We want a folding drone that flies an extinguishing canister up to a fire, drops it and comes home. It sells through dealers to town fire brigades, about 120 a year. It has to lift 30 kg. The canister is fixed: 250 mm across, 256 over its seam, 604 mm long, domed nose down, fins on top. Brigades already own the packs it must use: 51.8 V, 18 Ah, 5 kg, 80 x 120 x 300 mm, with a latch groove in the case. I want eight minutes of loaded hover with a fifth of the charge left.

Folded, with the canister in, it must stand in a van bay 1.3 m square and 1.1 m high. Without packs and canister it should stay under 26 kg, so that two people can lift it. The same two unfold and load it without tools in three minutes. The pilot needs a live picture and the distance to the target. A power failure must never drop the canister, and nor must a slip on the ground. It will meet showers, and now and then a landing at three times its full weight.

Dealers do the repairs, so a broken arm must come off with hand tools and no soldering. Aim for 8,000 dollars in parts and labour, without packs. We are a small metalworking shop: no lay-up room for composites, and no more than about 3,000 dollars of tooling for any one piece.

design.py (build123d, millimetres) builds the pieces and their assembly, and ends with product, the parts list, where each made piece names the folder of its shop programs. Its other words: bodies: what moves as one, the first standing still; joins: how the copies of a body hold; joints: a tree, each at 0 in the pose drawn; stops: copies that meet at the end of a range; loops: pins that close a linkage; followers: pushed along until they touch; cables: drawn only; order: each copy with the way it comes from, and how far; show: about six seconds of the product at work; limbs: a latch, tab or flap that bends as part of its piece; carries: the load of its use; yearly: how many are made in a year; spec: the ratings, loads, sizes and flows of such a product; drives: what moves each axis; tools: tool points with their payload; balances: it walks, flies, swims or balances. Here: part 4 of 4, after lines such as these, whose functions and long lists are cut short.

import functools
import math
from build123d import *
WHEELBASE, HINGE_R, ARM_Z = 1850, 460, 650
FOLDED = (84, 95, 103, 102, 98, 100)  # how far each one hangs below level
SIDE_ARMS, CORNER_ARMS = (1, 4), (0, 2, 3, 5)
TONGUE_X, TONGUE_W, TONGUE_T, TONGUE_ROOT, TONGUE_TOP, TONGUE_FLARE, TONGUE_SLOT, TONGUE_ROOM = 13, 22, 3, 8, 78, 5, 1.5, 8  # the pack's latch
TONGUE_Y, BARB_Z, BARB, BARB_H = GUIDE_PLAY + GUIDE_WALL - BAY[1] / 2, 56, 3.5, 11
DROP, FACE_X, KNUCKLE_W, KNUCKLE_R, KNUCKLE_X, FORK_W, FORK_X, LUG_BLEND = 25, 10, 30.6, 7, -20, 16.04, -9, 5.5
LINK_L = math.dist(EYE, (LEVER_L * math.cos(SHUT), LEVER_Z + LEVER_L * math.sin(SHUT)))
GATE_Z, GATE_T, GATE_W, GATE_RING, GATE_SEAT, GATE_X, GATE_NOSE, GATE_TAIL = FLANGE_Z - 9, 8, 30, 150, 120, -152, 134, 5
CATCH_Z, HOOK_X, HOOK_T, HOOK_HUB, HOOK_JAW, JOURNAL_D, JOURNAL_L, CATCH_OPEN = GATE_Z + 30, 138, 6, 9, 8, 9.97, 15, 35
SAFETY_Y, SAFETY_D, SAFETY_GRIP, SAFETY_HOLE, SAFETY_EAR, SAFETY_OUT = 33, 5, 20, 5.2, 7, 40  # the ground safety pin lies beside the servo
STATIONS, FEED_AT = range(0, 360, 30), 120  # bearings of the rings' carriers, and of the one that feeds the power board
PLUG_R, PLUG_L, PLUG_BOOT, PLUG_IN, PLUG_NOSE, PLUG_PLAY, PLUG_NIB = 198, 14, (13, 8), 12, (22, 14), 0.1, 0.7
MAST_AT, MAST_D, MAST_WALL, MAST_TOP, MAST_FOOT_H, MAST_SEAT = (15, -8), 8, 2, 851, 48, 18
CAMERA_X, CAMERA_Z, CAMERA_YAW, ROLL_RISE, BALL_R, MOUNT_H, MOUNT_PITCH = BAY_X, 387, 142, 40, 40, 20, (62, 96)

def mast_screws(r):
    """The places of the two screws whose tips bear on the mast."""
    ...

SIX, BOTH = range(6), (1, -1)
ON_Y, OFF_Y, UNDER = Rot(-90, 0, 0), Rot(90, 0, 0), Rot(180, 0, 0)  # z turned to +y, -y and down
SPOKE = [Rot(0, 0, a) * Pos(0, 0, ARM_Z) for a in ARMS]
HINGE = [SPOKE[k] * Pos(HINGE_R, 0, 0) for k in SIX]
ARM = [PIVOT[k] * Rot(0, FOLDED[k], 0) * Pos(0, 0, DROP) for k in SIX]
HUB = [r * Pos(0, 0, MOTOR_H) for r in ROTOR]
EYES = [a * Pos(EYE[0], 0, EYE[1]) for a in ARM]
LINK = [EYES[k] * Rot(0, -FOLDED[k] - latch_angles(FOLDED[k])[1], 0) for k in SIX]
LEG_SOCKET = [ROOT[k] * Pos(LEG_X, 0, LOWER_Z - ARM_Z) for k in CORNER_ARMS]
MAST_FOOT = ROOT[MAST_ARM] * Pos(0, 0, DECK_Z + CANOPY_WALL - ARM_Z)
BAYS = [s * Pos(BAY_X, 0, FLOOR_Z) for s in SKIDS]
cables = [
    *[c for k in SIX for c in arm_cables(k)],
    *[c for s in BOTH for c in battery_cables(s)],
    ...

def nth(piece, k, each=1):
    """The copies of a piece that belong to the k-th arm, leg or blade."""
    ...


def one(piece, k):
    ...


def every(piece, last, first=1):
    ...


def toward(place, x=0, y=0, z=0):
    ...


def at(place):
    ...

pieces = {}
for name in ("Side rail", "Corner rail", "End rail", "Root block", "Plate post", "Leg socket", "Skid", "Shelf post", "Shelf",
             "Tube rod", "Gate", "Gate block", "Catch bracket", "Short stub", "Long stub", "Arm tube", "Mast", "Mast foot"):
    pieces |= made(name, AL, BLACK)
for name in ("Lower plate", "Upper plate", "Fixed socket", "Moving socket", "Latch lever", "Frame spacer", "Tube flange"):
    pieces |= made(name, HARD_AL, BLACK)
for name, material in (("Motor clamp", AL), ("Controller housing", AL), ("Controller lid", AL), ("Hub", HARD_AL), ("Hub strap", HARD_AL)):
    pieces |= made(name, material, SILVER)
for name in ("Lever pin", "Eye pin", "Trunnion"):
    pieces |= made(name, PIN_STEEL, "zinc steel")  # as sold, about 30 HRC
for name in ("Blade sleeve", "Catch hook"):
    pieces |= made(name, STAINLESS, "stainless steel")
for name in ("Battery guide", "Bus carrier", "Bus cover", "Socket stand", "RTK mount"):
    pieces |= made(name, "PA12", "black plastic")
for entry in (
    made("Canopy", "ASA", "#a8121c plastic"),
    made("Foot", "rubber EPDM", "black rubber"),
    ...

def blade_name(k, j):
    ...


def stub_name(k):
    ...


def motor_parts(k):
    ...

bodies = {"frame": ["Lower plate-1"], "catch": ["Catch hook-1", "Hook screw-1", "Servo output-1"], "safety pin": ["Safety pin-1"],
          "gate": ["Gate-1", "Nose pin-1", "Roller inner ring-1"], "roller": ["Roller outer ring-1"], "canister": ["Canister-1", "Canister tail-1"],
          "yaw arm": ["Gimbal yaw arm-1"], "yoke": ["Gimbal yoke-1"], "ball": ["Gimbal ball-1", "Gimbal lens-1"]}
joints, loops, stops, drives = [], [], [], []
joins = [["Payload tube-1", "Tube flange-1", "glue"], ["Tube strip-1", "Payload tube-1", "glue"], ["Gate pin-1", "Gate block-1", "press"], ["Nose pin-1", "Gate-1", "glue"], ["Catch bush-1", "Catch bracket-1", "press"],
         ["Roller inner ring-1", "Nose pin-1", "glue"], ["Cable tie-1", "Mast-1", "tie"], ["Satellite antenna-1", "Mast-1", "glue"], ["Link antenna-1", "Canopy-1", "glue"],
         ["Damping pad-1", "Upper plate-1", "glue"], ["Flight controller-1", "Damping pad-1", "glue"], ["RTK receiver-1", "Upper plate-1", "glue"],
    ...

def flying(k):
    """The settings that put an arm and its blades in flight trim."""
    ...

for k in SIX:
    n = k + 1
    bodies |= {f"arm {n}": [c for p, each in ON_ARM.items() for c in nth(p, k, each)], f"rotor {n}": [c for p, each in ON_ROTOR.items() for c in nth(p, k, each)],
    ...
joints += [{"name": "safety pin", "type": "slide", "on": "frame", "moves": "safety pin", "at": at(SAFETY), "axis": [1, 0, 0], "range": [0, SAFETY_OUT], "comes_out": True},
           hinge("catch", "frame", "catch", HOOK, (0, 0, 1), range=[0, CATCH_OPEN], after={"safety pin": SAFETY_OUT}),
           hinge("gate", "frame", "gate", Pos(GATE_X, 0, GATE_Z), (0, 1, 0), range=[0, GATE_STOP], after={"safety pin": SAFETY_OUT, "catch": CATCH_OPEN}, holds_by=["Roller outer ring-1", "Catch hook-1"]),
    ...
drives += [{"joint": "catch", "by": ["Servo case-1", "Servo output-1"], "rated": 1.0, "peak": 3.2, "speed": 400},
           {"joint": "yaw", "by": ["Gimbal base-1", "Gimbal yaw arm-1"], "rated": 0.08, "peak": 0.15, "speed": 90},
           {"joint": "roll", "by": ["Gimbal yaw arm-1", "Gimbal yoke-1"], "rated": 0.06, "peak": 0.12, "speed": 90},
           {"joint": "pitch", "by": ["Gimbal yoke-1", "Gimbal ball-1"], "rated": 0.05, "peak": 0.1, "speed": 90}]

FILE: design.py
limbs = [{"name": f"pack latch {k + 1}", "of": one("Battery guide", k), "range": [0, 4.2],
          "box": [[TONGUE_X + s * (TONGUE_W + TONGUE_SLOT) / 2, TONGUE_Y + y, z] for s, y, z in ((-1, -TONGUE_T - TONGUE_FLARE - 1, TONGUE_ROOT), (1, BARB + 1, TONGUE_TOP + 1))],
          "at": at(bay * Pos(TONGUE_X, TONGUE_Y - TONGUE_T / 2, TONGUE_ROOT)), "axis": toward(bay, x=1)} for k, bay in enumerate(BAYS)]

TOP, BOTTOM = [0, 0, 1], [0, 0, -1]


def put(names, way=None, travel=40, **more):
    return {"put": [names] if isinstance(names, str) else names, **({"from": way, "travel": travel} if way else {}), **more}


def group(name, steps, way, travel):
    return [{"group": name, "steps": steps}, put(f"@{name}", way, travel)]


def both_sides(names, place, travel=20):
    return [put(name, toward(place, y=s), travel) for name, s in zip(names, BOTH)]


def guide_steps(k, out):
    return [*group(f"guide {k + 1}", [put(one("Battery guide", k)), put(one("Guide insert", k), out, 10)], TOP, 60), put(one("Guide screw", k), out, 25)]

def stub_steps(k):
    out, left = toward(SPOKE[k], x=1), toward(SPOKE[k], y=1)
    steps = [put(stub_name(k), out, 70), put(nth("Stub screw", k, 2), left, 20), *both_sides(nth("Stub rivet", k, 2), SPOKE[k])]
    if k in SIDE_ARMS:
        j = SIDE_ARMS.index(k)
        steps += group(f"RTK post {j + 1}", [put(one("RTK mount", j)), put(one("RTK antenna", j), TOP, 20), put(one("Antenna nut", j), BOTTOM, 25)], out, 80)
        steps += [put(one("Coax bush", j), path=[toward(SPOKE[k], y=8), toward(SPOKE[k], x=70)]), put(one("Mount screw", j), left, 25), put(one("Mount nut", j), toward(SPOKE[k], y=-1), 15)]
    return steps + [put(one("Fixed socket", k), out, 60), put(nth("Stub screw", k + 6, 2), left, 20), *both_sides(nth("Stub rivet", k + 6, 2), SPOKE[k])]


def arm_steps(k):
    out, left, right, up, down = [toward(ARM[k], *v) for v in ((1, 0, 0), (0, 1, 0), (0, -1, 0), (0, 0, 1), (0, 0, -1))]
    drive = [put(one("Controller housing", k)), put(motor_parts(k), up, 20), put(nth("Motor screw", k, 4), down, 30), put(one("Phase bush", k), down, 30),
             *group(f"controller {k + 1}", [put(one("Speed controller", k)), put(one("Thermal pad", k), up, 10)], down, 30), put(nth("Controller screw", k, 3), down, 30)]
    arm = [put(one("Moving socket", k)), *both_sides(nth("Pivot bush", k, 2), ARM[k]), put(one("Arm tube", k), out, 70), put(one("Latch ring", k), out, 400), put(nth("Socket screw", k, 2), left, 20),
           *both_sides(nth("Arm rivet", k, 2), ARM[k]), put(one("Motor clamp", k), out, 90), put(one("Controller lid", k), up, 20), put(one("Lead bush", k), up, 15), put(nth("Clamp screw", k, 3), left, 20),
           *group(f"drive {k + 1}", drive, up, 20), put(nth("Housing screw", k, 4), down, 60), put(nth("Lid screw", k, 2), down, 60),
           put(one("Lamp", k), out, 25), *both_sides(nth("Lamp screw", k, 2), ARM[k])]
    back, swing = toward(LINK[k], x=-1), {"at": at(LINK[k] * Pos(LINK_L, 0, 0)), "axis": left, "angle": 180}
    latch = [put(one("Latch lever", k)), put(one("Trunnion", k), left, 30), put(one("Jam nut", k), back, 15, turn=swing),
             *group(f"link {k + 1}", [put(one("Latch link", k)), put(one("Link nut", k), toward(LINK[k], x=1), 20)], back, 20)]
    return [*group(f"arm {k + 1}", arm, toward(SPOKE[k], x=1), 250), put(one("Pivot screw", k), right, 50), put(one("Pivot washer", k), left, 20), put(one("Pivot nut", k), left, 20),
            put(one("Arm plug", k), toward(SPOKE[k], x=1), HINGE_R + FACE_X + PLUG_IN + 10 - PLUG_R),  # on the arm's finished loom, through the open hinge
            *group(f"latch {k + 1}", latch, toward(SPOKE[k], 1, 0, 1), 60), put([one("Lever pin", k), one("Eye pin", k)], left, 35),
            put(one("Lever clip", k), toward(HINGE[k] * OFF_Y, x=-1), 12), put(one("Eye clip", k), toward(EYES[k] * OFF_Y, x=-1), 12)]


def propeller_steps(k):
    up, washers = toward(HUB[k], z=1), nth("Blade washer", k, 4)
    return [put(one("Hub", k), up, 20), put(nth("Hub screw", k, 4), up, 20), put(nth("Blade sleeve", k, 2), up, 20), put(washers[::2], up, 20),
            *[put(blade_name(k, j), up, 40) for j in ((1, 0) if k % 2 else (0, 1))], put(washers[1::2], up, 20), put(one("Hub strap", k), up, 20), put(nth("Blade screw", k, 2), up, 30)]


catch_steps = [put("Catch bracket-1"), put("Catch bush-1", [-1, 0, 0], 20), put("Catch hook-1", [-1, 0, 0], 30), put(["Servo case-1", "Servo output-1"], [1, 0, 0], 30),
               put("Hook screw-1", [-1, 0, 0], 30), put(every("Servo screw", 4), [1, 0, 0], 40)]
gate_steps = [put("Gate-1"), *group("roller", [put("Nose pin-1"), put(["Roller inner ring-1", "Roller outer ring-1"], [1, 0, 0], 10)], [1, 0, 0], 25),
              put("Gate block-1", [-1, 0, 0], 35), put("Gate pin-1", [0, 1, 0], 60)]
bus_steps = [*[step for k in range(len(STATIONS)) for step in group(f"carrier {k + 1}", [put(one("Bus carrier", k)), put(nth("Bus insert", k, 2), TOP, 10)], TOP, 60)],
             put(every("Bus screw", len(STATIONS)), BOTTOM, 20), put(["Plus ring-1", "Minus ring-1"], TOP, 60), put(every("Ring screw", 6), TOP, 60),
             put(every("Socket stand", 2), TOP, 60), put(every("Battery socket", 2), TOP, 60), put(every("Inlet screw", 4), BOTTOM, 60),
             put([*every("Arm socket", 6), *every("Battery lug", 4), "Feed lug-1", "Feed fuse-1"], TOP, 60), put(every("Terminal screw", 18), TOP, 60), put(every("Bus cover", 6), TOP, 60)]
flange_steps = [put("Tube flange-1"), *group("catch", catch_steps, TOP, 50), put(every("Flange screw", 8, 7), BOTTOM, 30), *group("gate", gate_steps, [-1, 0, 0], 350), put(every("Flange screw", 10, 9), TOP, 20),
                put("Rangefinder-1", TOP, 50), put(every("Finder screw", 2), BOTTOM, 20), put("Whip antenna-1", BOTTOM, 40), put("Antenna nut-3", TOP, 30)]
camera_steps = [put("Shelf-1"), put(every("Isolator", 4), BOTTOM, 20), put(every("Isolator screw", 4), TOP, 20), put("Battery pad-1", TOP, 20),
                put([f"Gimbal {p}-1" for p in ("base", "yaw arm", "yoke", "ball", "lens")], BOTTOM, 20), put(every("Isolator screw", 8, 5), BOTTOM, 12)]
deck_steps = [put("Upper plate-1"), put(every("Grommet", 11, 5), TOP, 10), put(every("Standoff", 4), TOP, 20), put(every("Board screw", 4), BOTTOM, 20),
              put("Power board-1", TOP, 20), put(every("Board screw", 8, 5), TOP, 20), put(["Damping pad-1", "RTK receiver-1"], TOP, 20), put("Flight controller-1", TOP, 20)]
canopy_steps = [put("Canopy-1"), put("Arming switch-1", TOP, 40), put("Switch nut-1", BOTTOM, 50)]
order = [
    put("Lower plate-1"), put(every("Grommet", 4), TOP, 10),
    put(every("Root block", 6), TOP, 60), put(every("Side rail", 4), TOP, 60), put(every("Corner rail", 4), TOP, 60), put(every("End rail", 2), TOP, 60),
    put(every("Plate post", 8), TOP, 60), put(every("Lower screw", 36), BOTTOM, 20), put(every("Leg socket", 4), BOTTOM, 20), put(every("Leg screw", 16), BOTTOM, 70),
    *[step for k, s in enumerate(BOTH) for step in guide_steps(k, [s, 0, 0])],
    put(every("Frame spacer", 6), TOP, 70), put(every("Tube rod", 6), BOTTOM, 70), put(every("Shelf post", 8), BOTTOM, 70), put(every("Post screw", 8), TOP, 70),
    put(every("Current sensor", 2), TOP, 60), put(every("Sensor screw", 4), BOTTOM, 20), put("Radio-1", BOTTOM, 60), put(every("Radio screw", 2), TOP, 60),
    *bus_steps,
    *group("flange", flange_steps, BOTTOM, 80), put(every("Flange screw", 6), BOTTOM, 30), put("Payload tube-1", TOP, 300),
    *group("camera", camera_steps, BOTTOM, 130), *group("rear shelf", [put("Shelf-2"), put("Battery pad-2", TOP, 20)], BOTTOM, 130), put(every("Post screw", 16, 9), BOTTOM, 20),
    *[step for j in range(2) for step in group(f"skid {j + 1}", [put(one("Skid", j)), put(nth("Foot", j, 3), along=one("Skid", j))], BOTTOM, 330)],
    *[put(nth(name, j, 2), toward(place, y=s), 45) for j, place in enumerate(LEG_SOCKET) for name, s in (("Skid bolt", 1), ("Skid nut", -1))],
    *[step for k in SIX for step in stub_steps(k)],
    *[step for k in SIX for step in arm_steps(k)],
    *group("deck", deck_steps, TOP, 130), put(every("Upper screw", 58), TOP, 100),
    put("Tube strip-1", TOP, 20), *group("canopy", canopy_steps, TOP, 110), put(every("Canopy screw", 10), TOP, 100), put("Mast foot-1", TOP, 100), put(every("Mast screw", 2), TOP, 100),
    put("Mast-1", TOP, 80), *[put(one("Mast lock screw", j), toward(MAST_FOOT * p, z=1), 10) for j, p in enumerate(mast_screws(MAST_D / 2))],
    put("Satellite antenna-1", TOP, 30), put("Cable tie-1", in_place="tied"), put("Link antenna-1", TOP, 20),
    *[step for k in SIX for step in propeller_steps(k)],
    put("Safety pin-1", [1, 0, 0], SAFETY_OUT), put(["Canister-1", "Canister tail-1"], TOP, 420),
]


def spin(turns):
    return {f"rotor {k + 1}": -(-1) ** k * 360 * turns for k in SIX}


product = {
    "name": "Folding six-rotor firefighting drone",
    "yearly": 120,
    "pieces": pieces,
    "bodies": bodies,
    "joins": joins,
    "joints": joints,
    "loops": loops,
    "stops": stops,
    "limbs": limbs,
    "followers": [{"joint": "drop", "between": ["Canister-1", "Gate-1"], "toward": 1}],
    "drives": drives,
    "tools": [{"on": "Tube flange-1", "at": [0, 0, GATE_Z], "payload_kg": 30}],
    "balances": True,
    "cables": cables,
    "order": order,
    "carries": [{"on": ["Gate-1"], "newtons": 300}],
    "show": [{"move": {f"fold {k + 1}": 25 - FOLDED[k] for k in SIX}, "seconds": 1.3},
             {"move": {**{name: v for k in SIX for name, v in flying(k).items() if "blade" in name}, "yaw": -CAMERA_YAW}, "seconds": 0.9},
             {"move": {**{f"fold {k + 1}": -FOLDED[k] for k in SIX}, "safety pin": SAFETY_OUT}, "seconds": 0.7},
             {"move": {**spin(3), "pitch": 80, "roll": 15}, "seconds": 1.4, "steady": True},
             {"move": {**spin(4), "catch": CATCH_OPEN, "roll": 0}, "seconds": 0.5, "steady": True},
             {"move": {**spin(7), "gate": 92}, "seconds": 1.4, "steady": True}],
    "spec": {"grams": 23000 + 1820, "volts": 51.8, "watts": 8800},
}
